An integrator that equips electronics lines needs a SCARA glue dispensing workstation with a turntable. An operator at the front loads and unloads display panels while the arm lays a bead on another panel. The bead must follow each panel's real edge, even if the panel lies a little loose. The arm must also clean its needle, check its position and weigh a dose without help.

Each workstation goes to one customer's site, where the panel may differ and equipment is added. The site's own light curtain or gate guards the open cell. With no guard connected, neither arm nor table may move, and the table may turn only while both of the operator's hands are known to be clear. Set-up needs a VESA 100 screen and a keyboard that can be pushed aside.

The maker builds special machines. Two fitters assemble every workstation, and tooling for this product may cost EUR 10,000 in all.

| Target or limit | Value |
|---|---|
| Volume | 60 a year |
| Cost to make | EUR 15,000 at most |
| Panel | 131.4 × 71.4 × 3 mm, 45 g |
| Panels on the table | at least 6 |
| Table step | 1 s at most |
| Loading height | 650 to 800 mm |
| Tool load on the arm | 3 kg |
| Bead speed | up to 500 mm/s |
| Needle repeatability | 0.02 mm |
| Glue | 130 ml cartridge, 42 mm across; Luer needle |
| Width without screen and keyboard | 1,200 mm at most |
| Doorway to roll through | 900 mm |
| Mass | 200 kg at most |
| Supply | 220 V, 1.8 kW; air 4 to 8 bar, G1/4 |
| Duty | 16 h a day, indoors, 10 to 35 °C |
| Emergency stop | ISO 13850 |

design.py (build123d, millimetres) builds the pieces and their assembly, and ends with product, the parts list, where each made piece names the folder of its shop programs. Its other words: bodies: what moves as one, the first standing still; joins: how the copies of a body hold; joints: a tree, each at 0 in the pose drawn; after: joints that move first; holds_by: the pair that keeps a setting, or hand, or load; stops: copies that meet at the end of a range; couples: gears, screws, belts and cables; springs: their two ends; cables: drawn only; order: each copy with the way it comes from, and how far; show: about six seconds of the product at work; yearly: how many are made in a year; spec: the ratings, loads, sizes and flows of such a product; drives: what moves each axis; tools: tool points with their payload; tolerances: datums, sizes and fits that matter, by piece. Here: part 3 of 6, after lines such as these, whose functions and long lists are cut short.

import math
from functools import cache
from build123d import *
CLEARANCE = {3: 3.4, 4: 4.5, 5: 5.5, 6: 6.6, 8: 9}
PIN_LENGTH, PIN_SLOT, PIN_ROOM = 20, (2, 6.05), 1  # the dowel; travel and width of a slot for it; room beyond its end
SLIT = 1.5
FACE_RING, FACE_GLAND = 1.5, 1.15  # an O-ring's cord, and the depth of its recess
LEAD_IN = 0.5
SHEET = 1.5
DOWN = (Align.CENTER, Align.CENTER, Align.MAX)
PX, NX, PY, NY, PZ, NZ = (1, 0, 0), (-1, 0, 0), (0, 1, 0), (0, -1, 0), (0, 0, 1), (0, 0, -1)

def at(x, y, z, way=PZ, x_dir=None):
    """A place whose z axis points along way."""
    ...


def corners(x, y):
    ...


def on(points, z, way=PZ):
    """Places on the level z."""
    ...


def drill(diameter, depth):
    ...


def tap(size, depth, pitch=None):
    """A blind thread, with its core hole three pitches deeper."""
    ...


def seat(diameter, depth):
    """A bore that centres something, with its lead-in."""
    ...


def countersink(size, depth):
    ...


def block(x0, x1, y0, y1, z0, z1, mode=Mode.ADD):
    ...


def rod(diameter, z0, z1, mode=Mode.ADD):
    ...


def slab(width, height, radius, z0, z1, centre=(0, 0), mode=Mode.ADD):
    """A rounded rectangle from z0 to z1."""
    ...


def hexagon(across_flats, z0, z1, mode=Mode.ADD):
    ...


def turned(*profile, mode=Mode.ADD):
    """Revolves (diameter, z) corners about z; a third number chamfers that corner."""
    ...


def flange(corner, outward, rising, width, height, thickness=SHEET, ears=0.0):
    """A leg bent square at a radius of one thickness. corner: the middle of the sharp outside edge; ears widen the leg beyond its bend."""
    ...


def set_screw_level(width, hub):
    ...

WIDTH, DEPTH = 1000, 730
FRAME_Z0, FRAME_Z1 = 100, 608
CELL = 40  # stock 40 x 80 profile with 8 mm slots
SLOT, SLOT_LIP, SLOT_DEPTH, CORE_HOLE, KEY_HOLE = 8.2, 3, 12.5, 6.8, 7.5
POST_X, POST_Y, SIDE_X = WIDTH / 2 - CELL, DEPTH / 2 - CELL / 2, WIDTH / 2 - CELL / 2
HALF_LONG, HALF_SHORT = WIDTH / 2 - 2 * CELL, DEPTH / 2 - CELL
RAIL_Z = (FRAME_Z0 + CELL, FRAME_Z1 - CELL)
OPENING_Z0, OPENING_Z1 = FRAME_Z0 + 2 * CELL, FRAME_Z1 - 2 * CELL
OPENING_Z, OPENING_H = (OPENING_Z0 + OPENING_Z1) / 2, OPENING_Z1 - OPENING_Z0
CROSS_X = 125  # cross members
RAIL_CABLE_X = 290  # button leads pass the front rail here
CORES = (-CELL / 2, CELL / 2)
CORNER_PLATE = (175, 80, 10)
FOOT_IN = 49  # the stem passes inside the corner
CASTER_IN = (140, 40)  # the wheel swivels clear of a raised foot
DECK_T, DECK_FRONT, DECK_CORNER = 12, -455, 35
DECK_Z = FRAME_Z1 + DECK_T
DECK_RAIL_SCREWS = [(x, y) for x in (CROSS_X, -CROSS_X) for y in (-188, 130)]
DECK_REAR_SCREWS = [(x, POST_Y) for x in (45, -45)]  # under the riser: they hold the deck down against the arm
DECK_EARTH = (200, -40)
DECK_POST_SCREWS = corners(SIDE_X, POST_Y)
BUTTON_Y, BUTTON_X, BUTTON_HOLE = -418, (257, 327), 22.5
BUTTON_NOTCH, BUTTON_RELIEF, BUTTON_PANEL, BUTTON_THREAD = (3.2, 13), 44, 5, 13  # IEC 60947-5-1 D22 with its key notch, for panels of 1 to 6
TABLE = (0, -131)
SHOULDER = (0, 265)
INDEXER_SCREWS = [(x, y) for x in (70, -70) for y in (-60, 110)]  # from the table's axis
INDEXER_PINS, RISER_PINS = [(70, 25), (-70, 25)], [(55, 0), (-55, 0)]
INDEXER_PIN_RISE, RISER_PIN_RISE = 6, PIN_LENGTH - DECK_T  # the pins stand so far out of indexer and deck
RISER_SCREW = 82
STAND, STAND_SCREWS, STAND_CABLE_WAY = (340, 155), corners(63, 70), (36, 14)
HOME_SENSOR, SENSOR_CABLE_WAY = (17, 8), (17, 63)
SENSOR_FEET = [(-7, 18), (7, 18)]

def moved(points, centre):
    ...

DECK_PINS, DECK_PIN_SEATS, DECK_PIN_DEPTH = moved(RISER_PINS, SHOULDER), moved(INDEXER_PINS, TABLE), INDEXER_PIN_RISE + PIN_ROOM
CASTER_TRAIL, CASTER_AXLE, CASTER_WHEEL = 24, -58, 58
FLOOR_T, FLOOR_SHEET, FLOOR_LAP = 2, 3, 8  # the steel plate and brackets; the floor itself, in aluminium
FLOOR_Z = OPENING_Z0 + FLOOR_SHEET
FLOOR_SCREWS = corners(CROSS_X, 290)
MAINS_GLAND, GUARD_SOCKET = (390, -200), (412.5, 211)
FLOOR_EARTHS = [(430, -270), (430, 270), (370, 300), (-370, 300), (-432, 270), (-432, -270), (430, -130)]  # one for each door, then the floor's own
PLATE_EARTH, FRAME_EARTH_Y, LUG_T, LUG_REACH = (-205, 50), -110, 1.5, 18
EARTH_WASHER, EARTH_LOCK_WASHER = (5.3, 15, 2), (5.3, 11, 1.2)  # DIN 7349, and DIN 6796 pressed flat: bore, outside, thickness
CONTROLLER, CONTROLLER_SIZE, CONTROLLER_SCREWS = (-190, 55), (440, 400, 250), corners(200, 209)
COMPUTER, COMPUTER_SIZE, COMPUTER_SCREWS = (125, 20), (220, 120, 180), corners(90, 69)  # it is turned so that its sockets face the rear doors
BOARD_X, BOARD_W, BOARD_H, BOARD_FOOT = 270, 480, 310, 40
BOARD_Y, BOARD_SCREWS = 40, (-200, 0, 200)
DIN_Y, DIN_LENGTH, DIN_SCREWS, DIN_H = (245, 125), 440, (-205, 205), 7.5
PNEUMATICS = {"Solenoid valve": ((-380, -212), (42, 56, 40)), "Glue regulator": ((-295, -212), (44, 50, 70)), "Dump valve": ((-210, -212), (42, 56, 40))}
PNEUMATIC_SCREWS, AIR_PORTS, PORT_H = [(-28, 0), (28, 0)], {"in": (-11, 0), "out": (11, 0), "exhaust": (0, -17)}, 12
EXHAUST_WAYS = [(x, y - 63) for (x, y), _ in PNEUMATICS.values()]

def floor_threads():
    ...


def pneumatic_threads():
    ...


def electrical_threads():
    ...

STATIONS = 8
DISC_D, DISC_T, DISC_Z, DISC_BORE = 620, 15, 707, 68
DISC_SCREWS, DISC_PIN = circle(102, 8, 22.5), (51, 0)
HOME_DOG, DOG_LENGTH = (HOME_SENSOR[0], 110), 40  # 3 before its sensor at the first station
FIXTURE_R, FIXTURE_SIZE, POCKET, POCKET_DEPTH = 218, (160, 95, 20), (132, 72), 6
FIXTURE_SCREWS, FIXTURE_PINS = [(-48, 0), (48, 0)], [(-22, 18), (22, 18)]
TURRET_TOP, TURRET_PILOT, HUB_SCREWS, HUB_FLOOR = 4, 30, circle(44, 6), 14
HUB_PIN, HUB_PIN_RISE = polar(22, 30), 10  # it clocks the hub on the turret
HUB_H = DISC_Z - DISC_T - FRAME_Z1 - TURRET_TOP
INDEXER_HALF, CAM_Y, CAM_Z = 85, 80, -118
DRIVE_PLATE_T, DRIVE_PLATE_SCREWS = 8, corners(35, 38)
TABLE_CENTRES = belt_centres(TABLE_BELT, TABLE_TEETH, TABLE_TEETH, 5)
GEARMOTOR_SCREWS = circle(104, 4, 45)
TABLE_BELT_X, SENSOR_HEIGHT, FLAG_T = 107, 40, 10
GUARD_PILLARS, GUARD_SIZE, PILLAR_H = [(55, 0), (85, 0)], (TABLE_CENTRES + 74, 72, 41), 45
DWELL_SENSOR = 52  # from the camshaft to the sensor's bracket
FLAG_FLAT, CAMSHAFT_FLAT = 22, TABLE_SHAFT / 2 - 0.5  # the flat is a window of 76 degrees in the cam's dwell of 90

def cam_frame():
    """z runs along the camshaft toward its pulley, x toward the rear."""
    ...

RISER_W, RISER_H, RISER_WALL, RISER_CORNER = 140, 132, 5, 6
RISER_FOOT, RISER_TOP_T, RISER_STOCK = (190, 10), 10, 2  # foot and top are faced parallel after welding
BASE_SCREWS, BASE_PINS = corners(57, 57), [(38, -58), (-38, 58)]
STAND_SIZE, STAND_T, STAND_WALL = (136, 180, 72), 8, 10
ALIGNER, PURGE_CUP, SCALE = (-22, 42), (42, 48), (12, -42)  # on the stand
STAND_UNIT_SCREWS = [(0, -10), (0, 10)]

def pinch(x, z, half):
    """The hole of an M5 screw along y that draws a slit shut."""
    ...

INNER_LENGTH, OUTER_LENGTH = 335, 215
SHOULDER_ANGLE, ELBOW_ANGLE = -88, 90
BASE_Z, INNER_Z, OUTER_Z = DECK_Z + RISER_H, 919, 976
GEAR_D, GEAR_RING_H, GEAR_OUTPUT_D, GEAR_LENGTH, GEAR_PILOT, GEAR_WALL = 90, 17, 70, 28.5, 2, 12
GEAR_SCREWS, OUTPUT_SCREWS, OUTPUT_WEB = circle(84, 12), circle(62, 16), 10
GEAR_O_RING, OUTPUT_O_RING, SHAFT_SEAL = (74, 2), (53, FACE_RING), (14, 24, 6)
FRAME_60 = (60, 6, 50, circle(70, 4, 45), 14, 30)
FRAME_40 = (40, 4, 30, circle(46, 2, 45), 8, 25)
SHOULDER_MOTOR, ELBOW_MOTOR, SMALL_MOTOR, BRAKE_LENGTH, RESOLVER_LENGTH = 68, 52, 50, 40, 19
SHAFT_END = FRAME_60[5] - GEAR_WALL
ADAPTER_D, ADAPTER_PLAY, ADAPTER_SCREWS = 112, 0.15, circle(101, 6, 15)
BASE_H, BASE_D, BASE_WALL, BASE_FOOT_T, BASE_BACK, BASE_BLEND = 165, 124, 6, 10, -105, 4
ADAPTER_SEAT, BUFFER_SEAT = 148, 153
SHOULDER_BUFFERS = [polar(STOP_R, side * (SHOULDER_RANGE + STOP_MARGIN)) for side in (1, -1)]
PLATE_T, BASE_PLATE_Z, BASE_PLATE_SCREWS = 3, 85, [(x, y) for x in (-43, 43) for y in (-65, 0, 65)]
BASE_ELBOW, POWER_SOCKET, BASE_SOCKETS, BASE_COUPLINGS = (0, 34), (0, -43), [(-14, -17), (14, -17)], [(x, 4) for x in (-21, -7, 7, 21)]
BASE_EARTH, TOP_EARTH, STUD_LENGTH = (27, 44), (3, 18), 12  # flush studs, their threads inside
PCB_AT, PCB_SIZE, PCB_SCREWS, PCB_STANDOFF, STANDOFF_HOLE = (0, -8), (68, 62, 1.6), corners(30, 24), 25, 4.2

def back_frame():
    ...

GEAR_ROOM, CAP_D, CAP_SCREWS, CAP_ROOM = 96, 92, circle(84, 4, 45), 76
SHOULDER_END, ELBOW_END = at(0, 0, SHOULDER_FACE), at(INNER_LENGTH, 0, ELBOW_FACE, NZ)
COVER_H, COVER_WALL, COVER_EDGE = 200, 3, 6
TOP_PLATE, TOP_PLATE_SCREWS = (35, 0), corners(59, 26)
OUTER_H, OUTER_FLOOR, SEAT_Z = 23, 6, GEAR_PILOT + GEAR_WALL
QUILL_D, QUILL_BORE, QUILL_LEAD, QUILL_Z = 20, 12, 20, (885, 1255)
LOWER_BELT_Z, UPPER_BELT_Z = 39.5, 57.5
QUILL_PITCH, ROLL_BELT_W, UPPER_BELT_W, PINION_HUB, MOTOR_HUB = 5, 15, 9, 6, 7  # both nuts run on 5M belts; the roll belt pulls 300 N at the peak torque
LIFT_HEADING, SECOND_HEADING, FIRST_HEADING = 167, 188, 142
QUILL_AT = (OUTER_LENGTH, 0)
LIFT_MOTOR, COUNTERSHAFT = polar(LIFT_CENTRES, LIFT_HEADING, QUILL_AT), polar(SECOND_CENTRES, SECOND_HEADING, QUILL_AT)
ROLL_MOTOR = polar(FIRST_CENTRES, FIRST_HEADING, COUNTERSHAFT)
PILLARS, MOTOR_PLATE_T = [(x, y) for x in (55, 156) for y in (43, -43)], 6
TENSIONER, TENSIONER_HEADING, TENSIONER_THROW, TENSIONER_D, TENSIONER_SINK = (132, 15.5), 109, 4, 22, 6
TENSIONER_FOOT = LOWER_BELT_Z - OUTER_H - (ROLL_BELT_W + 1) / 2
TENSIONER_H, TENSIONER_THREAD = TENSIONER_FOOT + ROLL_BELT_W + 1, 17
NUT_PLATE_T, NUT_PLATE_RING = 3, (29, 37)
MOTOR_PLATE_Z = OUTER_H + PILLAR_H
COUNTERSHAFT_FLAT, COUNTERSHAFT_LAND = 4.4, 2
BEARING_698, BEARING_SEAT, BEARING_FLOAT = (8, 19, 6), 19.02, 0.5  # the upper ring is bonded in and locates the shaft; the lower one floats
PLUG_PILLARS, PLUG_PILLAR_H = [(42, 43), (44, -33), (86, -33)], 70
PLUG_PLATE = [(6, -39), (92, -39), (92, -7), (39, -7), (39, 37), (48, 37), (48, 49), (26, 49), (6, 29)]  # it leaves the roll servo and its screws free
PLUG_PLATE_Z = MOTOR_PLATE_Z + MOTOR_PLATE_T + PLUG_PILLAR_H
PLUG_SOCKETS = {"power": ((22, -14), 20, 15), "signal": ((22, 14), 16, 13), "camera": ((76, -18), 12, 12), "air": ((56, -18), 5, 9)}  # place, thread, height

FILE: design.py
def make_plug_plate():
    with BuildPart() as plate:
        with BuildSketch() as outline:
            Polygon(*PLUG_PLATE, align=None)
            fillet(outline.vertices(), 3)
        extrude(amount=PLATE_T)
        with Locations(*on(PLUG_PILLARS, PLATE_T)):
            drill(CLEARANCE[4], PLATE_T)
        for name, (spot, thread, _) in PLUG_SOCKETS.items():
            with Locations((*spot, PLATE_T)):
                drill(thread if name == "air" else thread + 0.2, PLATE_T)
    return plate.part


def make_nut_plate():
    """It slides with its servo under the slots, so that a belt is tensioned from above with one key."""
    bore, outside = NUT_PLATE_RING
    with BuildPart() as plate:
        with BuildSketch() as outline:
            Circle(outside / 2)
            SlotCenterToCenter(math.dist(*FRAME_40[3]), 10, rotation=45)
            fillet(outline.vertices().filter_by(lambda v: math.hypot(v.X, v.Y) < outside / 2 + 0.01 and abs(v.X * v.Y) > 1), 3)
            Circle(bore / 2, mode=Mode.SUBTRACT)
        extrude(amount=NUT_PLATE_T)
        with Locations(*on(FRAME_40[3], NUT_PLATE_T)):
            drill(4, NUT_PLATE_T)
    return plate.part


def make_tensioner_hub():
    """An eccentric, turned by the hexagon at its foot and clamped by a screw from under the link."""
    with BuildPart() as hub:
        hexagon(13, 0, TENSIONER_FOOT)
        with Locations((TENSIONER_THROW, 0)):
            rod(15, TENSIONER_FOOT, TENSIONER_H)
        rod(5, 0, TENSIONER_THREAD, Mode.SUBTRACT)
    return hub.part


# ---------------------------------------------------------------- cartridge holder and head, on the quill's axis

SOCKET_Z, SOCKET_H, SOCKET_SCREW_Z, SOCKET_SCREWS = 1232, 58, 12, (60, 180, 300)
QUILL_GROOVE = (17.4, 6.1)  # the socket's three set screws stand in it, and take the stop's blow in shear
TUBE_THREAD, TUBE_PITCH = 14, 1.5
TUBE_D, TUBE_BORE, TUBE_Z, TUBE_H, TUBE_END = 48, 42.6, 1277, 144, 8
CARTRIDGE_Z = SOCKET_Z + SOCKET_H - TUBE_THREAD - 4.5
GASKET_T, GASKET_SQUEEZE, BUMPER_T = 2, 0.4, 3
CARTRIDGE_H = TUBE_Z + TUBE_H - TUBE_END - GASKET_T + GASKET_SQUEEZE - CARTRIDGE_Z
OUTLET_LENGTH = 9.5
OUTLET_SEAT = CARTRIDGE_Z - OUTLET_LENGTH - GASKET_T + GASKET_SQUEEZE
CONNECTOR_D, CONNECTOR_FLANGE, CONNECTOR_BORE, CONNECTOR_WEB, CONNECTOR_PLAY = 16, (22, 2), 12, 5, 0.2
CONNECTOR_H = CARTRIDGE_Z - OUTLET_SEAT + CONNECTOR_WEB
GASKET_D, GASKET_GROOVE = 44, 44.2  # the gasket snaps into the tube's end, and comes off with it
CLAMP_Z, CLAMP_H, CLAMP_HALF, CLAMP_PINCH = 880, 42, 16, [(-17, 11), (-17, 31)]
STOP_COLLAR_H, SLOT_X, SLOT_Z, TONGUE_T = 8, 17.5, (-40, -9), 6
HEAD_PLATE_Z, HEAD_PLATE_T, HEAD_PLATE_X = 790, 8, (-30, 44)
CLIP_Z, CLIP_REACH, CORD_D = 828, 11, 10  # a clip on the plate's edge holds the head's cord: leads of 5, 4 and 4 in a sleeve
VALVE_W, VALVE_H, VALVE_CORNER, VALVE_X, VALVE_Z, VALVE_STROKE = 25, 54, 3, 28, 784, 2
VALVE_SCREWS, GLUE_PORT_Z, AIR_PORT_Z = [(-9, 25), (9, 25)], 13.5, 34.8
CAMERA_AT, LIGHT_TOP, CAMERA_Z, CAMERA_FOOT, CAMERA_BRACKET_T = (-8, -110), 801, 846, 17.5, 5
BRACKET_BACK = -CAMERA_AT[1] - CLAMP_HALF - HEAD_PLATE_T
CAMERA_SCREWS, LIGHT_SCREWS, BRACKET_HOLES = [(0, 55), (0, 72)], [(-8, 52), (8, 52)], [(-8, 24), (8, 24)]
SEAT_EDGE, PISTON_Z, SPRING_TOP, NEEDLE_TIP = -8.35, (37, 43), 59, -34
VALVE_BORE, PISTON_RING, STEM_D, STEM_BOND, STEM_WAY, STEM_SEAL = 18, (15, 1.5), 4, 4.03, 4.2, (4, 8, 4)
PISTON_GROOVE = 15.35  # it squeezes the ring by 12%
PISTON_HUB = (10, 4)  # with the nozzle out it lands on the bore's floor and keeps the ring above the air port
CAP_CORE, CAP_CORE_DEPTH, RING_LEAD_ANGLE = 19, 8.5, 20  # under the cap's thread, a cone leads the ring into the bore
RING_LEAD = (CAP_CORE - VALVE_BORE) / 2 / math.tan(math.radians(RING_LEAD_ANGLE))
NOZZLE_TIP, NEEDLE_FLANGE, NEEDLE_NUT_Z, NEEDLE_THREAD, NEEDLE_NUT_D = -20, -14, (-16, -7), 5.3, 14
NOZZLE_O_RING = (12, FACE_RING)
NOZZLE_GLAND = NOZZLE_O_RING[0] + 2 * FACE_RING
SPRING_D, SPRING_WIRE, SPRING_FITTED = 11, 1.4, SPRING_TOP - PISTON_Z[1]
SPRING_COILS, SPRING_FREE = 6, SPRING_FITTED + 7  # 44 N shut, 57 N at the full stroke
# The stem lifts until it meets the stroke screw, which sets any lift up to the full stroke; it is drawn one turn open
VALVE_LIFT, STROKE_PITCH, STROKE_SCREW, STROKE_KNOB, STROKE_NUT_H = 0.5, 0.5, 25, (12, 6), 2.5
CAP_TOP, CAP_BOSS, CAP_VENT = SPRING_TOP + 3, SPRING_TOP + 6, (2, 57)


def make_cartridge_socket():
    """Its foot ends the quill's down stroke."""
    floor, seat_z, way = CARTRIDGE_Z - SOCKET_Z, QUILL_Z[1] - SOCKET_Z, CONNECTOR_D + CONNECTOR_PLAY
    with BuildPart() as socket:
        turned((QUILL_D, 0, LEAD_IN), (34, 0, 0.5), (34, 31), (54, 31, 1), (54, SOCKET_H, 1), (way, SOCKET_H), (way, seat_z), (QUILL_D, seat_z))
        with Locations((0, 0, SOCKET_H)):
            tap(TUBE_D, TUBE_THREAD, TUBE_PITCH)
        with Locations((0, 0, floor)):
            drill(CONNECTOR_FLANGE[0] + 1, CONNECTOR_FLANGE[1])
        with Locations(*[Rot(0, 0, angle) * at(17, 0, SOCKET_SCREW_Z, PX) for angle in SOCKET_SCREWS]):
            drill(6, 9)
    return socket.part


def make_glue_connector():
    """It takes the cartridge's nozzle, and lifts out with the glue tube; the socket stays on, and dry."""
    flange_d, flange_t = CONNECTOR_FLANGE
    with BuildPart() as connector:
        turned((5, 0), (CONNECTOR_D, 0, LEAD_IN), (CONNECTOR_D, CONNECTOR_H - flange_t), (flange_d, CONNECTOR_H - flange_t), (flange_d, CONNECTOR_H, 0.3),
               (CONNECTOR_BORE, CONNECTOR_H, LEAD_IN), (CONNECTOR_BORE, CONNECTOR_WEB), (5, CONNECTOR_WEB))
    return connector.part


def make_cartridge_tube():
    end = TUBE_H - TUBE_END
    with BuildPart() as tube:
        turned((TUBE_BORE, 0, LEAD_IN), (TUBE_D, 0, 1), (TUBE_D, TUBE_H, 1), (10, TUBE_H), (10, end), (GASKET_GROOVE, end), (GASKET_GROOVE, end - GASKET_T), (TUBE_BORE, end - GASKET_T))
    return tube.part


def make_cartridge():
    with BuildPart() as cartridge:
        turned((6, -OUTLET_LENGTH), (11.8, -OUTLET_LENGTH, 0.5), (11.8, 0), (42, 0, 2), (42, CARTRIDGE_H), (38, CARTRIDGE_H), (38, 4), (6, 2))
    return cartridge.part


def make_plunger():
    with BuildPart() as plunger:
        turned((0, 0), (38, 2), (38, 16), (35, 16), (35, 4), (0, 2))
    return plunger.part


def make_stop_collar():
    with BuildPart() as collar:
        turned((QUILL_D, 0), (32, 0, 0.5), (32, STOP_COLLAR_H, 0.5), (QUILL_D, STOP_COLLAR_H))
        with Locations(at(-16, 0, STOP_COLLAR_H / 2, NX)):
            drill(4, 8)
    return collar.part


def make_tool_clamp():
    """The slit lies toward -x, the slotted tongue toward +x."""
    with BuildPart() as clamp:
        block(-24, CLAMP_HALF, -CLAMP_HALF, CLAMP_HALF, 0, CLAMP_H)
        with BuildSketch(Plane.YZ.offset(CLAMP_HALF)) as tongue:
            Rectangle(60, 48, align=(Align.CENTER, Align.MAX))
            Rectangle(2 * CLAMP_HALF, 20, align=(Align.CENTER, Align.MIN))
            fillet(tongue.vertices().filter_by(lambda v: abs(v.Y) < 0.01 and abs(v.X) < 20), 7.5)
        extrude(amount=-TONGUE_T)
        with BuildSketch(Plane.YZ.offset(CLAMP_HALF)):
            with Locations(*[(y, sum(SLOT_Z) / 2) for y in (SLOT_X, -SLOT_X)]):
                SlotCenterToCenter(SLOT_Z[1] - SLOT_Z[0], CLEARANCE[4], rotation=90)
        extrude(amount=-TONGUE_T, mode=Mode.SUBTRACT)
        with Locations((0, 0, CLAMP_H)):
            seat(QUILL_D, CLAMP_Z + CLAMP_H - QUILL_Z[0])
            drill(QUILL_BORE, CLAMP_H)
        for x, z in CLAMP_PINCH:
            pinch(x, z, CLAMP_HALF)
        block(-25, 0, -SLIT / 2, SLIT / 2, 0, CLAMP_H, Mode.SUBTRACT)
    return clamp.part


def make_head_plate():
    """y = 0 is its lower edge, z = 0 lies on the clamp's tongue."""
    with BuildPart() as plate:
        slab(HEAD_PLATE_X[1] - HEAD_PLATE_X[0], 58, 3, 0, HEAD_PLATE_T, (sum(HEAD_PLATE_X) / 2, 29))
        with Locations(*[(x, CLAMP_Z + SLOT_Z[0] - HEAD_PLATE_Z, HEAD_PLATE_T) for x in (SLOT_X, -SLOT_X)]):
            drill(4, HEAD_PLATE_T)
        with Locations(*on(moved(VALVE_SCREWS, (VALVE_X, VALVE_Z - HEAD_PLATE_Z)), 0, NZ)):  # all heads are sunk in the face that slides
            countersink(3, HEAD_PLATE_T)
        with Locations(*on(moved(BRACKET_HOLES, (CAMERA_AT[0], LIGHT_TOP - HEAD_PLATE_Z)), 0, NZ)):
            countersink(4, HEAD_PLATE_T)
        with Locations(at(HEAD_PLATE_X[0], CLIP_Z - HEAD_PLATE_Z, HEAD_PLATE_T / 2, NX)):
            tap(4, 6.5)
    return plate.part


def make_cord_clip():
    """A P-clip: its tab lies on z = 0, the cord runs along y."""
    with BuildPart() as clip:
        block(-5, CLIP_REACH, -5, 5, 0, 1)
        with Locations(at(CLIP_REACH, 0, CORD_D / 2 + 0.9, PY)):
            rod(CORD_D + 1.8, -5, 5)
            rod(CORD_D, -5, 5, Mode.SUBTRACT)
        rod(CLEARANCE[4], 0, 1, Mode.SUBTRACT)
    return clip.part


def make_camera_bracket():
    """The origin is on the lens axis, on top of the ring light."""
    thick = CAMERA_BRACKET_T
    with BuildPart() as bracket:
        block(-15, 15, CAMERA_FOOT + 2 * thick, BRACKET_BACK - 2 * thick, 0, thick)
        flange((0, CAMERA_FOOT, 0), NY, PZ, 30, 80, thick)
        flange((0, BRACKET_BACK, 0), PY, PZ, 30, 34, thick)
        with Locations(*on(LIGHT_SCREWS, thick)):
            drill(CLEARANCE[4], thick)
        with Locations(*[at(x, CAMERA_FOOT, z, NY) for x, z in CAMERA_SCREWS]):
            drill(CLEARANCE[3], thick)
        with Locations(*[at(x, BRACKET_BACK, z, PY) for x, z in BRACKET_HOLES]):
            drill(4, thick)
    return bracket.part


def make_ring_light():
    with BuildPart() as light:
        turned((96, -26), (124, -26, 1), (124, 0, 1), (96, 0))
        with Locations(*LIGHT_SCREWS):
            drill(4, 8)
    return light.part


def make_light_ring():
    with BuildPart() as ring:
        turned((96, -24), (96, -0.5), (76, -0.5), (76, -10))
    return ring.part


def make_camera():
    with BuildPart() as camera:
        slab(29, 29, 2, 0, 36)
        for z in (6, 31):  # the seams of its front block and rear cap
            slab(30, 30, 2, z, z + 0.6, mode=Mode.SUBTRACT)
            slab(28, 28, 1.5, z, z + 0.6)
        block(-10.5, 10.5, -15, -14, 9, 29, Mode.SUBTRACT)  # the recess for its label
        block(-10, 10, 14, CAMERA_FOOT, 3, 33)
        rod(10, 36, 41)
        rod(25.4, 0, 5, Mode.SUBTRACT)  # C-mount
        with Locations(*[at(x, CAMERA_FOOT, z + LIGHT_TOP - CAMERA_Z, PY) for x, z in CAMERA_SCREWS]):
            drill(3, 7)
    return camera.part


def make_lens_mount():
    with BuildPart() as mount:
        turned((18, -13), (30, -13), (30, 0, 1), (25.4, 0), (25.4, 4), (18, 4))
    return mount.part


def make_lens():
    with BuildPart() as lens:
        turned((0, -27), (25, -27), (25, -30), (31, -30, 1), (31, -18), (30, -18), (30, -16), (31, -16), (31, 0, 1), (18, 0), (18, 6), (0, 6))
    return lens.part


def make_valve_body():
    half = VALVE_W / 2
    with BuildPart() as body:
        slab(VALVE_W, VALVE_W, VALVE_CORNER, 0, VALVE_H)
        with Locations((0, 0, VALVE_H)):
            drill(20, 7)
            drill(CAP_CORE, CAP_CORE_DEPTH)
            drill(VALVE_BORE, 22)
            drill(STEM_SEAL[1], 26)
            drill(STEM_WAY, VALVE_H)
        with Locations((0, 0, VALVE_H - CAP_CORE_DEPTH)):
            Cone(VALVE_BORE / 2, CAP_CORE / 2, RING_LEAD, align=DOWN, mode=Mode.SUBTRACT)
        with Locations(at(0, 0, 0, NZ)):
            drill(NOZZLE_GLAND, FACE_GLAND)
            tap(12, 7.5, 1)
            drill(STEM_SEAL[1], 21)
        with Locations(at(half, 0, GLUE_PORT_Z, PX)):
            drill(5, 10.5)
        with Locations(at(0, -half, AIR_PORT_Z, NY)):
            drill(5, 6)
        with Locations(at(0, -half, 24.5, NY)):  # weep hole between the seals
            drill(2, 12)
        with Locations(*[at(x, half, z, PY) for x, z in VALVE_SCREWS]):
            tap(3, 9)
    return body.part


def make_valve_cap():
    """Its rim is knurled, its boss takes the stroke screw, and a hole in its side vents the spring's room."""
    stop = PISTON_Z[1] + VALVE_STROKE
    with BuildPart() as cap:
        turned((SPRING_D + 1, stop), (17.5, stop, 0.5), (17.5, VALVE_H - 6), (20, VALVE_H - 6, 0.7), (20, VALVE_H - 2), (18.4, VALVE_H - 2), (18.4, VALVE_H), (24, VALVE_H), (24, CAP_TOP, 1),
               (12, CAP_TOP), (12, CAP_BOSS, 0.5), (5, CAP_BOSS), (5, SPRING_TOP), (SPRING_D + 1, SPRING_TOP))
        with Locations(at(-12, 0, CAP_VENT[1], NX)):
            drill(CAP_VENT[0], 8)
    return cap.part


def make_stroke_screw():
    """z = 0 is its tip; the knob is knurled."""
    knob, height = STROKE_KNOB
    with BuildPart() as screw:
        turned((0, 0), (5, 0, 0.5), (5, STROKE_SCREW), (knob, STROKE_SCREW, 0.5), (knob, STROKE_SCREW + height, 0.5), (0, STROKE_SCREW + height))
    return screw.part


def make_valve_piston():
    (z0, z1), outside, groove, bore = PISTON_Z, VALVE_BORE - 0.1, PISTON_GROOVE, STEM_BOND
    hub, foot = PISTON_HUB[0], z0 - PISTON_HUB[1]
    with BuildPart() as piston:
        turned((bore, foot), (hub, foot, 0.2), (hub, z0), (outside, z0, 0.4), (outside, z0 + 2), (groove, z0 + 2), (groove, z1 - 2), (outside, z1 - 2), (outside, z1, 0.4), (bore, z1))
    return piston.part


def make_valve_stem():
    with BuildPart() as stem:
        turned((0, SEAT_EDGE - 0.25), (1, SEAT_EDGE - 0.25), (STEM_D, SEAT_EDGE + 1.25), (STEM_D, PISTON_Z[1], 0.4), (0, PISTON_Z[1]))
    return stem.part


def make_valve_spring():
    with BuildPart() as spring:
        turned((SPRING_D - 2 * SPRING_WIRE, 0), (SPRING_D, 0), (SPRING_D, SPRING_FITTED), (SPRING_D - 2 * SPRING_WIRE, SPRING_FITTED))
    return spring.part

def make_valve_nozzle():
    """Its knurled flange squeezes the O-ring; it ends in a male Luer cone to ISO 80369-7, behind which the needle's nut screws on."""
    with BuildPart() as nozzle:
        turned((1.5, NOZZLE_TIP), (3.97, NOZZLE_TIP), (4.45, -12), (10, -12, 0.7), (10, -8), (8.4, -8), (8.4, -6), (18, -6, 0.5), (18, 0), (10.4, 0), (10.4, 2), (12, 2), (12, 6.5, 0.7), (6, 6.5), (6, -7), (1.5, SEAT_EDGE))
    return nozzle.part


def make_needle():
    with BuildPart() as needle:
        turned((0.8, NEEDLE_TIP), (1.2, NEEDLE_TIP), (1.2, -25), (3, -25), (6, -21), (6.5, NEEDLE_FLANGE), (7.8, NEEDLE_FLANGE), (7.8, -13), (4.33, -13), (3.88, -20.5), (0.8, -22))
    return needle.part


def make_needle_nut():
    """Knurled; it draws the needle onto its cone by the flange."""
    bottom, top = NEEDLE_NUT_Z
    with BuildPart() as nut:
        turned((6.8, bottom), (NEEDLE_NUT_D, bottom, 1), (NEEDLE_NUT_D, top, 0.3), (10, top), (10, top - NEEDLE_THREAD), (9, top - NEEDLE_THREAD), (9, NEEDLE_FLANGE), (6.8, NEEDLE_FLANGE))
    return nut.part


# ---------------------------------------------------------------- where each copy goes, in the order of assembly

PLACES, BODIES, JOINS, LATEST = {}, {"frame": []}, [], {}
HERE = Location()


def direction(place, way=PZ):
    return [round(v, 5) for v in (place * Pos(way)).position - place.position]


def point(place, x=0, y=0, z=0):
    return [round(v, 3) for v in (place * Pos(x, y, z)).position]


def put(name, body, frame, places=(HERE,), way=PZ, travel=40, **words):
    """Places copies in a frame and gives their steps; way, in the piece's own axes, is where it comes from."""
    steps, LATEST[name] = {}, []
    for place in places:
        PLACES.setdefault(name, []).append(frame * place)
        copy = f"{name}-{len(PLACES[name])}"
        BODIES.setdefault(body, []).append(copy)
        LATEST[name].append(copy)
        steps.setdefault(tuple(direction(frame * place, way)), []).append(copy)
    return [{"put": copies, **(words or {"from": list(source), "travel": travel})} for source, copies in steps.items()]


def together(*parts):
    """The parts of one bought unit go in as one."""
    return [{**parts[0][0], "put": [copy for steps in parts for step in steps for copy in step["put"]]}]


def aside(name, steps, source, travel):
    return [{"group": name, "steps": steps}, {"put": ["@" + name], "from": list(source), "travel": travel}]


def join(pieces, host, how):
    """Joins the copies placed last to their host's; it adds no step."""
    hosts = LATEST[host] if len(LATEST[host]) == len(LATEST[pieces]) else LATEST[host][-1:] * len(LATEST[pieces])
    JOINS.extend([copy, other, how] for copy, other in zip(LATEST[pieces], hosts))
    return []


def hammer_nuts(size, frame, places):
    """Each drops into its slot and is turned a quarter; the places are on the profile's face, x along the slot."""
    steps = []
    for place in places:
        nut = frame * place * Pos(0, 0, -SLOT_LIP)
        steps += [{**put(f"Hammer nut M{size}", "frame", nut, travel=12)[0], "turn": {"at": point(nut), "axis": direction(nut), "angle": 90}}]
    return steps


def grommet(body, place, host):
    return put("Grommet", body, place) + join("Grommet", host, "press")


EARTHS = {}


def earth(name, body, place):
    """A ring terminal with a screw or stud of its own."""
    EARTHS[name] = (body, place)
    return put("Earth lug", body, place, travel=20)


def screwed_earth(name, place):
    """A conical washer on a thick plain one keeps the clamping force as the terminal settles; the thread stays bare, to conduct."""
    washer = place * Pos(0, 0, LUG_T)
    lock = washer * Pos(0, 0, EARTH_WASHER[2])
    steps = earth(name, "frame", place) + put("Earth washer", "frame", washer, travel=20) + put("Earth lock washer", "frame", lock, travel=20)
    return steps + put("Earth screw", "frame", lock * Pos(0, 0, EARTH_LOCK_WASHER[2]), travel=20)


def stud_earth(name, body, place):
    """The stud is welded on before the coat, and masked."""
    return earth(name, body, place * Pos(0, 0, 0.8)) + put("Earth nut", body, place * Pos(0, 0, 0.8 + LUG_T), travel=20)


def plate_earth(name, body, plate, spot, way):
    """A stud pressed into a connector plate; its seat is masked against the coat."""
    inside = plate * at(*spot, 0, NZ, way)
    steps = put("Clinch stud", body, inside * Pos(0, 0, -PLATE_T), way=NZ) + join("Clinch stud", name, "press")
    return steps + earth(name, body, inside) + put("Earth nut", body, inside * Pos(0, 0, LUG_T), travel=20)


def rail(name, frame, length):
    """A rail with the screws whose heads slide down the next member's slot."""
    ends = [at(x, 0, z, way) for x in CORES for z, way in ((-SLOT_LIP, NZ), (length + SLOT_LIP, PZ))]
    return put(name, "frame", frame) + put("Frame screw, thread lock", "frame", frame, ends, travel=25)


def short_rail(x, z):
    return rail("Short rail", at(x, -HALF_SHORT, z, PY, PZ), 2 * HALF_SHORT)


def ladder(level, z):
    steps = rail("Long rail", at(-HALF_LONG, -POST_Y, z, PX, PZ), 2 * HALF_LONG)
    for side in (1, -1):
        steps += aside(f"{level} cross member {side}", short_rail(side * CROSS_X, z), (side, 0, 0), HALF_LONG)
    return steps + aside(f"{level} rear rail", rail("Long rail", at(-HALF_LONG, POST_Y, z, PX, PZ), 2 * HALF_LONG), PX, 2 * HALF_LONG)


def side_rails(level, z):
    return [step for side in (1, -1) for step in aside(f"{level} side rail {side}", short_rail(side * SIDE_X, z), PZ, FRAME_Z1 - z + CELL + 10)]


def lower_frame():
    steps = ladder("lower", RAIL_Z[0])
    steps += put("Post", "frame", HERE, [Pos(x, y, FRAME_Z0) * Rot(0, 0, 0 if x > 0 else 180) for x, y in corners(POST_X, POST_Y)], travel=100)
    steps += side_rails("lower", RAIL_Z[0])
    thick = CORNER_PLATE[2]
    for x, y in corners(WIDTH / 2, DEPTH / 2):
        sx, sy = math.copysign(1, x), math.copysign(1, y)
        under = FRAME_Z0 - thick
        steps += put("Corner plate", "frame", at(x, y, under + thick / 2, (0, 0, sx * sy), (-sx, 0, 0)), way=(0, 0, -sx * sy))
        steps += put("Corner plate screw", "frame", HERE, on([(sx * (POST_X + core), sy * POST_Y) for core in CORES], under, NZ))
        foot = Pos(x - sx * FOOT_IN, y - sy * FOOT_IN)
        steps += aside(f"foot {x:.0f} {y:.0f}", put("Levelling foot", "frame", foot) + put("Foot lock nut", "frame", foot, [at(0, 0, under, NZ)], way=NZ, travel=60), NZ, 60)
        caster = Pos(x - sx * CASTER_IN[0], y - sy * CASTER_IN[1], under) * Rot(0, 0, -90 * sx)
        steps += together(put("Caster fork", "frame", caster, way=NZ), put("Caster wheel", "frame", caster, [at(CASTER_TRAIL, 0, CASTER_AXLE, PY)]))
    return steps


ELECTRICS = at(BOARD_X, BOARD_Y, FLOOR_Z, PX, PY)
CONTROLLER_CASE, COMPUTER_CASE = Pos(*CONTROLLER, FLOOR_Z), Pos(*COMPUTER, FLOOR_Z) * Rot(0, 0, -90)
# name: rail, place along it, width, height, depth
MODULES = {"PLC": (0, -132.5, 125, 90, 75), "Analogue module": (0, -61, 18, 90, 75), "Weighing module": (0, -43, 18, 90, 75), "Power supply": (0, -4, 40, 110, 110),
           "Safety relay": (0, 45, 45, 100, 115), "Light driver": (0, 90, 36, 90, 70), "Inverter": (0, 156, 68, 110, 110),
           "Terminal block": (1, -150, 80, 56, 45), "Branch breaker": (1, -70, 72, 82, 70), "Buzzer": (1, -18, 18, 80, 65), "Contactor": (1, 20, 45, 78, 85),
           "Two-hand relay": (1, 124, 45, 100, 115), "Guard relay": (1, 171, 45, 100, 115)}


def module_frame(name, k=0):
    rail_number, x = MODULES[name][:2]
    return ELECTRICS * Pos(x + 52 * k, DIN_Y[rail_number], DIN_H)


def controls():
    floor = Pos(0, 0, FLOOR_Z)
    sheet = put("Floor", "frame", Pos(0, 0, OPENING_Z0)) + put("Clinch nut M5", "frame", HERE, on(floor_threads() + FLOOR_EARTHS, OPENING_Z0, NZ)) + join("Clinch nut M5", "Floor", "press")
    sheet += put("Clinch nut M4", "frame", HERE, on(pneumatic_threads(), OPENING_Z0, NZ)) + join("Clinch nut M4", "Floor", "press")
    sheet += put("Grommet", "frame", floor, on(EXHAUST_WAYS, 0)) + join("Grommet", "Floor", "press")
    sheet += put("Mains gland", "frame", at(*MAINS_GLAND, OPENING_Z0, NZ)) + put("Gland nut", "frame", floor, on([MAINS_GLAND], 0))
    sheet += put("Guard socket", "frame", at(*GUARD_SOCKET, OPENING_Z0, NZ)) + put("Lock nut M12", "frame", floor, on([GUARD_SOCKET], 0))
    steps = hammer_nuts(5, HERE, [at(x, y, OPENING_Z0, PZ, PY) for x, y in FLOOR_SCREWS]) + aside("floor", sheet, PZ, OPENING_H + 150)
    steps += put("Floor screw, thread lock", "frame", floor, on(FLOOR_SCREWS, 0))
    for number, spot in enumerate(FLOOR_EARTHS):
        steps += screwed_earth(f"floor {number}", floor * Pos(*spot) * Rot(0, 0, math.copysign(90, -spot[1])))
    for name, case, screws in (("Vision PC", COMPUTER_CASE, COMPUTER_SCREWS), ("Arm controller", CONTROLLER_CASE, CONTROLLER_SCREWS)):
        steps += put(name, "frame", case, travel=450) + put("Panel screw, thread lock", "frame", case, on(screws, 2.5))
    for name, (centre, _) in PNEUMATICS.items():
        steps += put(name, "frame", floor * Pos(*centre), travel=450) + put("Unit screw", "frame", floor * Pos(*centre), on(PNEUMATIC_SCREWS, 4))
    plate = put("Electrical plate", "frame", ELECTRICS) + put("Clinch nut M4", "frame", ELECTRICS, on(electrical_threads(), -FLOOR_T, NZ)) + join("Clinch nut M4", "Electrical plate", "press")
    plate += put("Clinch nut M5", "frame", ELECTRICS, on([PLATE_EARTH], -FLOOR_T, NZ)) + join("Clinch nut M5", "Electrical plate", "press")
    plate += screwed_earth("plate", ELECTRICS * Pos(*PLATE_EARTH))
    for number, y in enumerate(DIN_Y):
        plate += put("DIN rail", "frame", ELECTRICS * Pos(0, y)) + put("Rail screw, thread lock", "frame", ELECTRICS, [Pos(x, y, 1) for x in DIN_SCREWS])
        for name in (name for name, module in MODULES.items() if module[0] == number):
            plate += put(name, "frame", HERE, [module_frame(name, k) for k in range(2 if name == "Contactor" else 1)]) + join(name, "DIN rail", "snap")
    return steps + aside("electrical plate", plate, PZ, 450) + put("Panel screw, thread lock", "frame", floor, on(floor_threads()[-3:], FLOOR_T))


INDEXER = Pos(*TABLE, FRAME_Z1)
CAMSHAFT = INDEXER * cam_frame()
GEARMOTOR = CAMSHAFT * Pos(TABLE_CENTRES, 0, INDEXER_HALF)
DWELL_BRACKET = CAMSHAFT * at(-DWELL_SENSOR, 0, -INDEXER_HALF, NZ, NY)
HOME_BRACKET = Pos(*HOME_SENSOR, DECK_Z)
DECK, DISC = Pos(0, 0, DECK_Z), Pos(*TABLE, DISC_Z)


def pulley(name, body, frame, teeth_width, hub, flat, way=PZ):
    """A stock pulley and the set screw that bears on its shaft's flat."""
    return put(name, body, frame, way=way) + put("Set screw M4, thread lock", body, frame, [at(flat + 5, 0, set_screw_level(teeth_width, hub), PX)])


def sensor(frame):
    steps = put("Sensor bracket", "frame", frame) + put("Sensor bracket screw", "frame", frame, on(SENSOR_FEET, FLOOR_T))
    face = frame * at(0, 0, SENSOR_HEIGHT, NY)
    steps += put("Proximity switch", "frame", face, way=NZ, travel=60)
    return steps + put("Switch nut", "frame", face, [HERE, at(0, 0, -FLOOR_T, NZ)], travel=24)


def table_drive():
    belt_z = TABLE_BELT_X - INDEXER_HALF
    steps = together(put("Indexer housing", "frame", INDEXER), put("Indexer turret", "table", INDEXER), put("Indexer camshaft", "camshaft", CAMSHAFT))
    steps += put("Dowel pin", "frame", INDEXER, on(INDEXER_PINS, INDEXER_PIN_RISE - PIN_LENGTH)) + join("Dowel pin", "Indexer housing", "press")
    plate = CAMSHAFT * Pos(0, 0, INDEXER_HALF)
    steps += put("Drive plate", "frame", plate, travel=60) + put("Drive plate screw", "frame", plate, on(DRIVE_PLATE_SCREWS, DRIVE_PLATE_T))
    steps += together(put("Table gearmotor", "frame", GEARMOTOR, way=NZ, travel=60), put("Table gearmotor shaft", "table motor", GEARMOTOR))
    steps += put("Gearmotor screw", "frame", GEARMOTOR, on(GEARMOTOR_SCREWS, DRIVE_PLATE_T))
    for body, frame in (("camshaft", plate), ("table motor", GEARMOTOR)):
        steps += pulley("Table pulley", body, frame * Pos(0, 0, belt_z), 16, 10, CAMSHAFT_FLAT)
    steps += put("Table belt", "frame", plate * Pos(0, 0, belt_z), in_place="wound")
    guard = plate * Pos(0, 0, DRIVE_PLATE_T + PILLAR_H + SHEET)
    steps += put("Pillar", "frame", plate, on(GUARD_PILLARS, DRIVE_PLATE_T)) + put("Belt guard", "frame", guard, travel=60) + put("Rail screw, thread lock", "frame", guard, on(GUARD_PILLARS, 0))
    flag = CAMSHAFT * Pos(0, 0, -INDEXER_HALF - SENSOR_HEIGHT)
    steps += put("Dwell flag", "camshaft", flag, way=NZ) + put("Flag screw, thread lock", "camshaft", flag, [at(-CAMSHAFT_FLAT - 12, 0, 0, NX)])
    return steps + sensor(DWELL_BRACKET)


def deck():
    top = ladder("upper", RAIL_Z[1]) + hammer_nuts(6, HERE, [at(x, y, FRAME_Z1, PZ, PY) for x, y in DECK_RAIL_SCREWS])
    top += hammer_nuts(6, HERE, on(DECK_REAR_SCREWS, FRAME_Z1))
    front_rail = top[0]["put"][0]
    top += put("Rail grommet", "frame", HERE, [at(side * RAIL_CABLE_X, CELL / 2 - POST_Y, RAIL_Z[1] + CELL / 2, PY) for side in (1, -1)], travel=50)
    JOINS.extend([sleeve, front_rail, "press"] for sleeve in LATEST["Rail grommet"])
    top += put("Deck", "frame", DECK) + put("Deck rail screw", "frame", DECK, on(DECK_RAIL_SCREWS + DECK_REAR_SCREWS, 0))
    top += grommet("frame", DECK * Pos(*SENSOR_CABLE_WAY), "Deck") + grommet("frame", at(*moved([STAND_CABLE_WAY], STAND)[0], FRAME_Z1, NZ), "Deck")
    top += put("Dowel pin", "frame", DECK, on(DECK_PINS, -DECK_T)) + join("Dowel pin", "Deck", "press")
    top += screwed_earth("deck", at(*DECK_EARTH, FRAME_Z1, NZ))
    top += aside("table drive", table_drive(), NZ, 120) + put("Deck screw", "frame", DECK, on(moved(INDEXER_SCREWS, TABLE), 0))
    for name, x in (("Black button", -BUTTON_X[1]), ("Red button", -BUTTON_X[0]), ("Red button", BUTTON_X[0]), ("Emergency stop button", BUTTON_X[1])):
        top += put(name, "frame", DECK * Pos(x, BUTTON_Y), travel=60) + put("Button nut", "frame", at(x, BUTTON_Y, DECK_Z - BUTTON_PANEL, NZ), travel=50)
    slot = at(WIDTH / 2 - CELL, FRAME_EARTH_Y, RAIL_Z[1] - CELL / 2, NX)
    steps = side_rails("upper", RAIL_Z[1]) + hammer_nuts(5, slot, [HERE]) + screwed_earth("frame", slot)
    return steps + aside("deck", top, PZ, 220) + put("Deck screw", "frame", DECK, on(DECK_POST_SCREWS, 0)) + sensor(HOME_BRACKET)


def table():
    """No press force goes through the indexer's bearing: the turret's pin slips in and is shut in by the hub, the others are pressed on the bench."""
    hub = INDEXER * Pos(0, 0, TURRET_TOP)
    stations = [Rot(0, 0, 360 * k / STATIONS) * Pos(FIXTURE_R, 0) for k in range(STATIONS)]
    steps = put("Dowel pin", "table", hub, on([HUB_PIN], HUB_PIN_RISE - PIN_LENGTH))
    pinned_hub = put("Hub", "table", hub) + put("Dowel pin", "table", hub, on([DISC_PIN], HUB_H - 10)) + join("Dowel pin", "Hub", "press")
    steps += aside("hub", pinned_hub, PZ, 40) + put("Hub screw, thread lock", "table", hub, on(HUB_SCREWS, HUB_FLOOR), travel=100)
    disc = put("Disc", "table", DISC) + put("Dowel pin", "table", DISC, [station * pin for station in stations for pin in on(FIXTURE_PINS, -12)]) + join("Dowel pin", "Disc", "press")
    disc += put("Home dog", "table", DISC, [at(*HOME_DOG, -DISC_T, NZ)])
    steps += aside("disc", disc, PZ, 90) + put("Disc screw, thread lock", "table", DISC, on(DISC_SCREWS, -7))
    floor = FIXTURE_SIZE[2] - POCKET_DEPTH
    steps += put("Fixture", "table", DISC, stations) + put("Fixture screw", "table", DISC, [station * screw for station in stations for screw in on(FIXTURE_SCREWS, floor - 6)])
    return steps + put("Workpiece", "table", DISC, [station * Pos(0, 0, floor) for station in stations]) + join("Workpiece", "Fixture", "rests")


def riser_and_stand():
    riser, foot_t = DECK * Pos(*SHOULDER), RISER_FOOT[1]
    weld = put("Riser foot", "frame", riser) + put("Riser tube", "frame", riser * Pos(0, 0, foot_t)) + join("Riser tube", "Riser foot", "weld")  # MIG fillet welds
    weld += put("Riser top", "frame", riser * Pos(0, 0, RISER_H)) + join("Riser top", "Riser tube", "weld")
    weld += put("Gusset", "frame", riser, [Rot(0, 0, 90 * k) * at(RISER_W / 2, 0, foot_t, NY) for k in range(4)], way=PX) + join("Gusset", "Riser tube", "weld") + join("Gusset", "Riser foot", "weld")
    steps = aside("riser", weld, PZ, 150) + put("Riser screw", "frame", riser, on(corners(RISER_SCREW, RISER_SCREW), foot_t))
    steps += put("Dowel pin", "frame", riser, on(BASE_PINS, RISER_H - RISER_TOP_T)) + join("Dowel pin", "Riser top", "press")
    stand = DECK * Pos(*STAND)
    top = stand * Pos(0, 0, STAND_SIZE[2])
    steps += put("Stand plate", "frame", stand) + grommet("frame", stand * Pos(*STAND_CABLE_WAY, STAND_T), "Stand plate")
    steps += put("Stand wall", "frame", stand, [at(side * STAND_SCREWS[0][0], 0, STAND_T, PX) for side in (1, -1)], way=PY)
    units = put("Stand plate", "frame", top * Pos(0, 0, -STAND_T)) + grommet("frame", top * at(*STAND_CABLE_WAY, -STAND_T, NZ), "Stand plate")
    units += together(put("Needle aligner", "frame", top * Pos(*ALIGNER)), put("Aligner liner", "frame", top * Pos(*ALIGNER, 14)))
    units += together(put("Purge cup", "frame", top * Pos(*PURGE_CUP)), put("Purge cup wiper", "frame", top * Pos(*PURGE_CUP, 28))) + put("Dose scale", "frame", top * Pos(*SCALE))
    units += put("Stand unit screw", "frame", top, on([p for unit in (ALIGNER, PURGE_CUP, SCALE) for p in moved(STAND_UNIT_SCREWS, unit)], -STAND_T, NZ))
    return steps + aside("stand top", units, PZ, 60) + put("Stand screw", "frame", top, on(STAND_SCREWS, 0), travel=90)


BASE = Pos(*SHOULDER, BASE_Z)
INNER = Pos(*SHOULDER, INNER_Z) * Rot(0, 0, SHOULDER_ANGLE)
OUTER = INNER * Pos(INNER_LENGTH, 0, OUTER_Z - INNER_Z) * Rot(0, 0, ELBOW_ANGLE)
QUILL = OUTER * Pos(OUTER_LENGTH, 0, -OUTER_Z)
SHOULDER_GEAR = BASE * Pos(0, 0, ADAPTER_SEAT + GEAR_WALL)
BACK, TOP = BASE * back_frame(), OUTER * Pos(*TOP_PLATE, COVER_H)
VALVE = QUILL * Pos(VALVE_X, -CLAMP_HALF - HEAD_PLATE_T - VALVE_W / 2, VALVE_Z)
CLIP = QUILL * at(HEAD_PLATE_X[0], -CLAMP_HALF - HEAD_PLATE_T / 2, CLIP_Z, NX, NY)
BASE_ELBOW_SIZE, TOP_ELBOW_SIZE = (45, 78), (67, 69)


def geared_drive(axis, gear, length, fixed, output, output_end, host):
    """Seal, motor and strain wave gear on their wall."""
    motor = gear * Pos(0, 0, -GEAR_WALL)
    steps = put("Shaft seal", fixed, gear * Pos(0, 0, -SHAFT_SEAL[2])) + join("Shaft seal", host, "press") + put("Gear O-ring", fixed, gear * Pos(0, 0, -0.75))
    steps += together(put(f"{axis} motor stator", fixed, motor, way=NZ), put(f"{axis} motor rotor", f"{axis.lower()} rotor", motor), put(f"{axis} resolver", fixed, motor * Pos(0, 0, -length)))
    steps += put("Motor screw, thread lock", fixed, motor, on(FRAME_60[3], -FRAME_60[1], NZ), travel=length + 30)
    steps += together(put(f"{axis} flexspline", fixed, gear), put(f"{axis} circular spline", output, output_end * Pos(0, 0, -GEAR_LENGTH)), put(f"{axis} wave generator", f"{axis.lower()} rotor", gear))
    return steps + put("Gear screw, thread lock", fixed, gear, on(GEAR_SCREWS, GEAR_RING_H)) + put("Wave generator screw, thread lock", f"{axis.lower()} rotor", gear * Pos(0, 0, SHAFT_END + 3))


def link_joint(end, cap_depth):
    steps = put("Output screw, thread lock", "inner link", end, on(OUTPUT_SCREWS, OUTPUT_WEB), travel=60)
    return steps + put("Link cap", "inner link", end * Pos(0, 0, cap_depth - PLATE_T)) + put("Link cap screw", "inner link", end, on(CAP_SCREWS, cap_depth))


def through_plate(name, nut, body, plate, points, turn=0):
    """A fitting on a connector plate, held by its lock nut."""
    return put(name, body, plate, [Pos(x, y, PLATE_T) * Rot(0, 0, turn) for x, y in points]) + put(nut, body, plate, on(points, 0, NZ))


def arm_base():
    base = put("Base", "frame", BASE) + put("Stop buffer", "frame", BASE, on(SHOULDER_BUFFERS, BUFFER_SEAT))
    drive = put("Motor adapter", "frame", SHOULDER_GEAR) + geared_drive("Shoulder", SHOULDER_GEAR, SHOULDER_MOTOR, "frame", "inner link", INNER * SHOULDER_END, "Motor adapter")
    base += aside("shoulder drive", drive, PZ, 120) + put("Adapter screw, thread lock", "frame", SHOULDER_GEAR, on(ADAPTER_SCREWS, GEAR_PILOT - 4))
    plate = put("Base plate", "frame", BACK) + put("Board standoff", "frame", BACK, on(moved(PCB_SCREWS, PCB_AT), PLATE_T, NZ), way=NZ) + join("Board standoff", "Base plate", "press")
    plate += plate_earth("Base plate", "frame", BACK, BASE_EARTH, NY)
    plate += through_plate("Base elbow", "Lock nut M25", "frame", BACK, [BASE_ELBOW], -90) + through_plate("Power socket", "Lock nut M25", "frame", BACK, [POWER_SOCKET])
    plate += through_plate("Signal socket", "Lock nut M16", "frame", BACK, BASE_SOCKETS) + put("Air coupling", "frame", BACK, on(BASE_COUPLINGS, PLATE_T))
    board = BACK * at(*PCB_AT, PLATE_T - PCB_STANDOFF, NZ)
    plate += put("Measurement board", "frame", board) + put("Board screw", "frame", board, on(PCB_SCREWS, PCB_SIZE[2]))
    base += aside("base plate", plate, NX, 50) + put("Base plate screw, thread lock", "frame", BACK, on(BASE_PLATE_SCREWS, PLATE_T))
    return aside("arm base", base, PZ, 60) + put("Base screw", "frame", BASE, on(BASE_SCREWS, BASE_FOOT_T))


MOTOR_TOP = MOTOR_PLATE_Z + MOTOR_PLATE_T
LIFT_SERVO, ROLL_SERVO = OUTER * at(*LIFT_MOTOR, MOTOR_TOP, NZ), OUTER * at(*ROLL_MOTOR, MOTOR_TOP, NZ, PY)
NUTS, PLUGS = OUTER * Pos(*QUILL_AT), OUTER * Pos(0, 0, PLUG_PLATE_Z)


def small_servo(axis, motor, tail):
    rotor = f"{axis.lower()} rotor"
    parts = [put(f"{axis} motor stator", "outer link", motor), put(f"{axis} motor rotor", rotor, motor), put(f"{axis} resolver", "outer link", motor * Pos(0, 0, -SMALL_MOTOR - tail))]
    if tail:
        parts.append(put(f"{axis} brake", "outer link", motor * Pos(0, 0, -SMALL_MOTOR)))
    steps = together(*parts) + pulley(f"{axis} motor pulley", rotor, motor * at(0, 0, MOTOR_TOP - UPPER_BELT_Z, NZ), UPPER_BELT_W + 1, MOTOR_HUB, 3.5, NZ)
    steps = aside(f"{axis.lower()} servo", steps, PZ, 40) + put("Nut plate", "outer link", motor * Pos(0, 0, MOTOR_PLATE_T))
    return steps + put("Servo screw, thread lock", "outer link", motor, on(FRAME_40[3], -FRAME_40[1], NZ), travel=130)


def belt_drive():
    """Built on the bench, where each endless belt is slipped over a free shaft end."""
    link, shaft = "outer link", OUTER * Pos(*COUNTERSHAFT, OUTER_H)
    counter = put("Countershaft", "countershaft", shaft)
    counter += pulley("Countershaft pinion", "countershaft", OUTER * at(*COUNTERSHAFT, LOWER_BELT_Z, NZ), ROLL_BELT_W + 1, PINION_HUB, COUNTERSHAFT_FLAT)
    counter += pulley("Countershaft wheel", "countershaft", OUTER * Pos(*COUNTERSHAFT, UPPER_BELT_Z), UPPER_BELT_W + 1, 0, COUNTERSHAFT_FLAT)
    for z, way in ((-BEARING_698[2], NZ), (PILLAR_H, PZ)):  # each bearing is pressed on by its inner ring
        counter += together(put("Bearing outer ring", link, shaft * Pos(0, 0, z), way=way), put("Bearing inner ring", "countershaft", shaft * Pos(0, 0, z)))
        counter += join("Bearing inner ring", "Countershaft", "press")
    steps = put("Motor plate", link, OUTER * Pos(0, 0, MOTOR_PLATE_Z)) + small_servo("Lift", LIFT_SERVO, BRAKE_LENGTH) + small_servo("Roll", ROLL_SERVO, 0)
    steps += aside("countershaft", counter, NZ, 40) + join("Bearing outer ring", "Motor plate", "glue")
    steps += put("Countershaft belt", link, OUTER * Pos(*COUNTERSHAFT, UPPER_BELT_Z) * Rot(0, 0, FIRST_HEADING), in_place="wound")
    steps += put("Lift belt", link, NUTS * Pos(0, 0, UPPER_BELT_Z) * Rot(0, 0, LIFT_HEADING), in_place="wound")
    return steps + put("Roll belt", link, NUTS * Pos(0, 0, LOWER_BELT_Z) * Rot(0, 0, SECOND_HEADING), in_place="wound")


def plug_plate():
    link = "outer link"
    plate = put("Plug plate", link, PLUGS) + put("Air coupling", link, PLUGS * Pos(*PLUG_SOCKETS["air"][0], PLATE_T))
    for name, piece in (("power", "Arm power socket"), ("signal", "Signal socket"), ("camera", "Camera socket")):
        spot, thread, _ = PLUG_SOCKETS[name]
        plate += through_plate(piece, f"Lock nut M{thread}", link, PLUGS, [spot])
    steps = put("Plug pillar", link, OUTER, on(PLUG_PILLARS, MOTOR_TOP)) + aside("plug plate", plate, PZ, 30)
    return steps + put("Rail screw, thread lock", link, PLUGS, on(PLUG_PILLARS, PLATE_T))
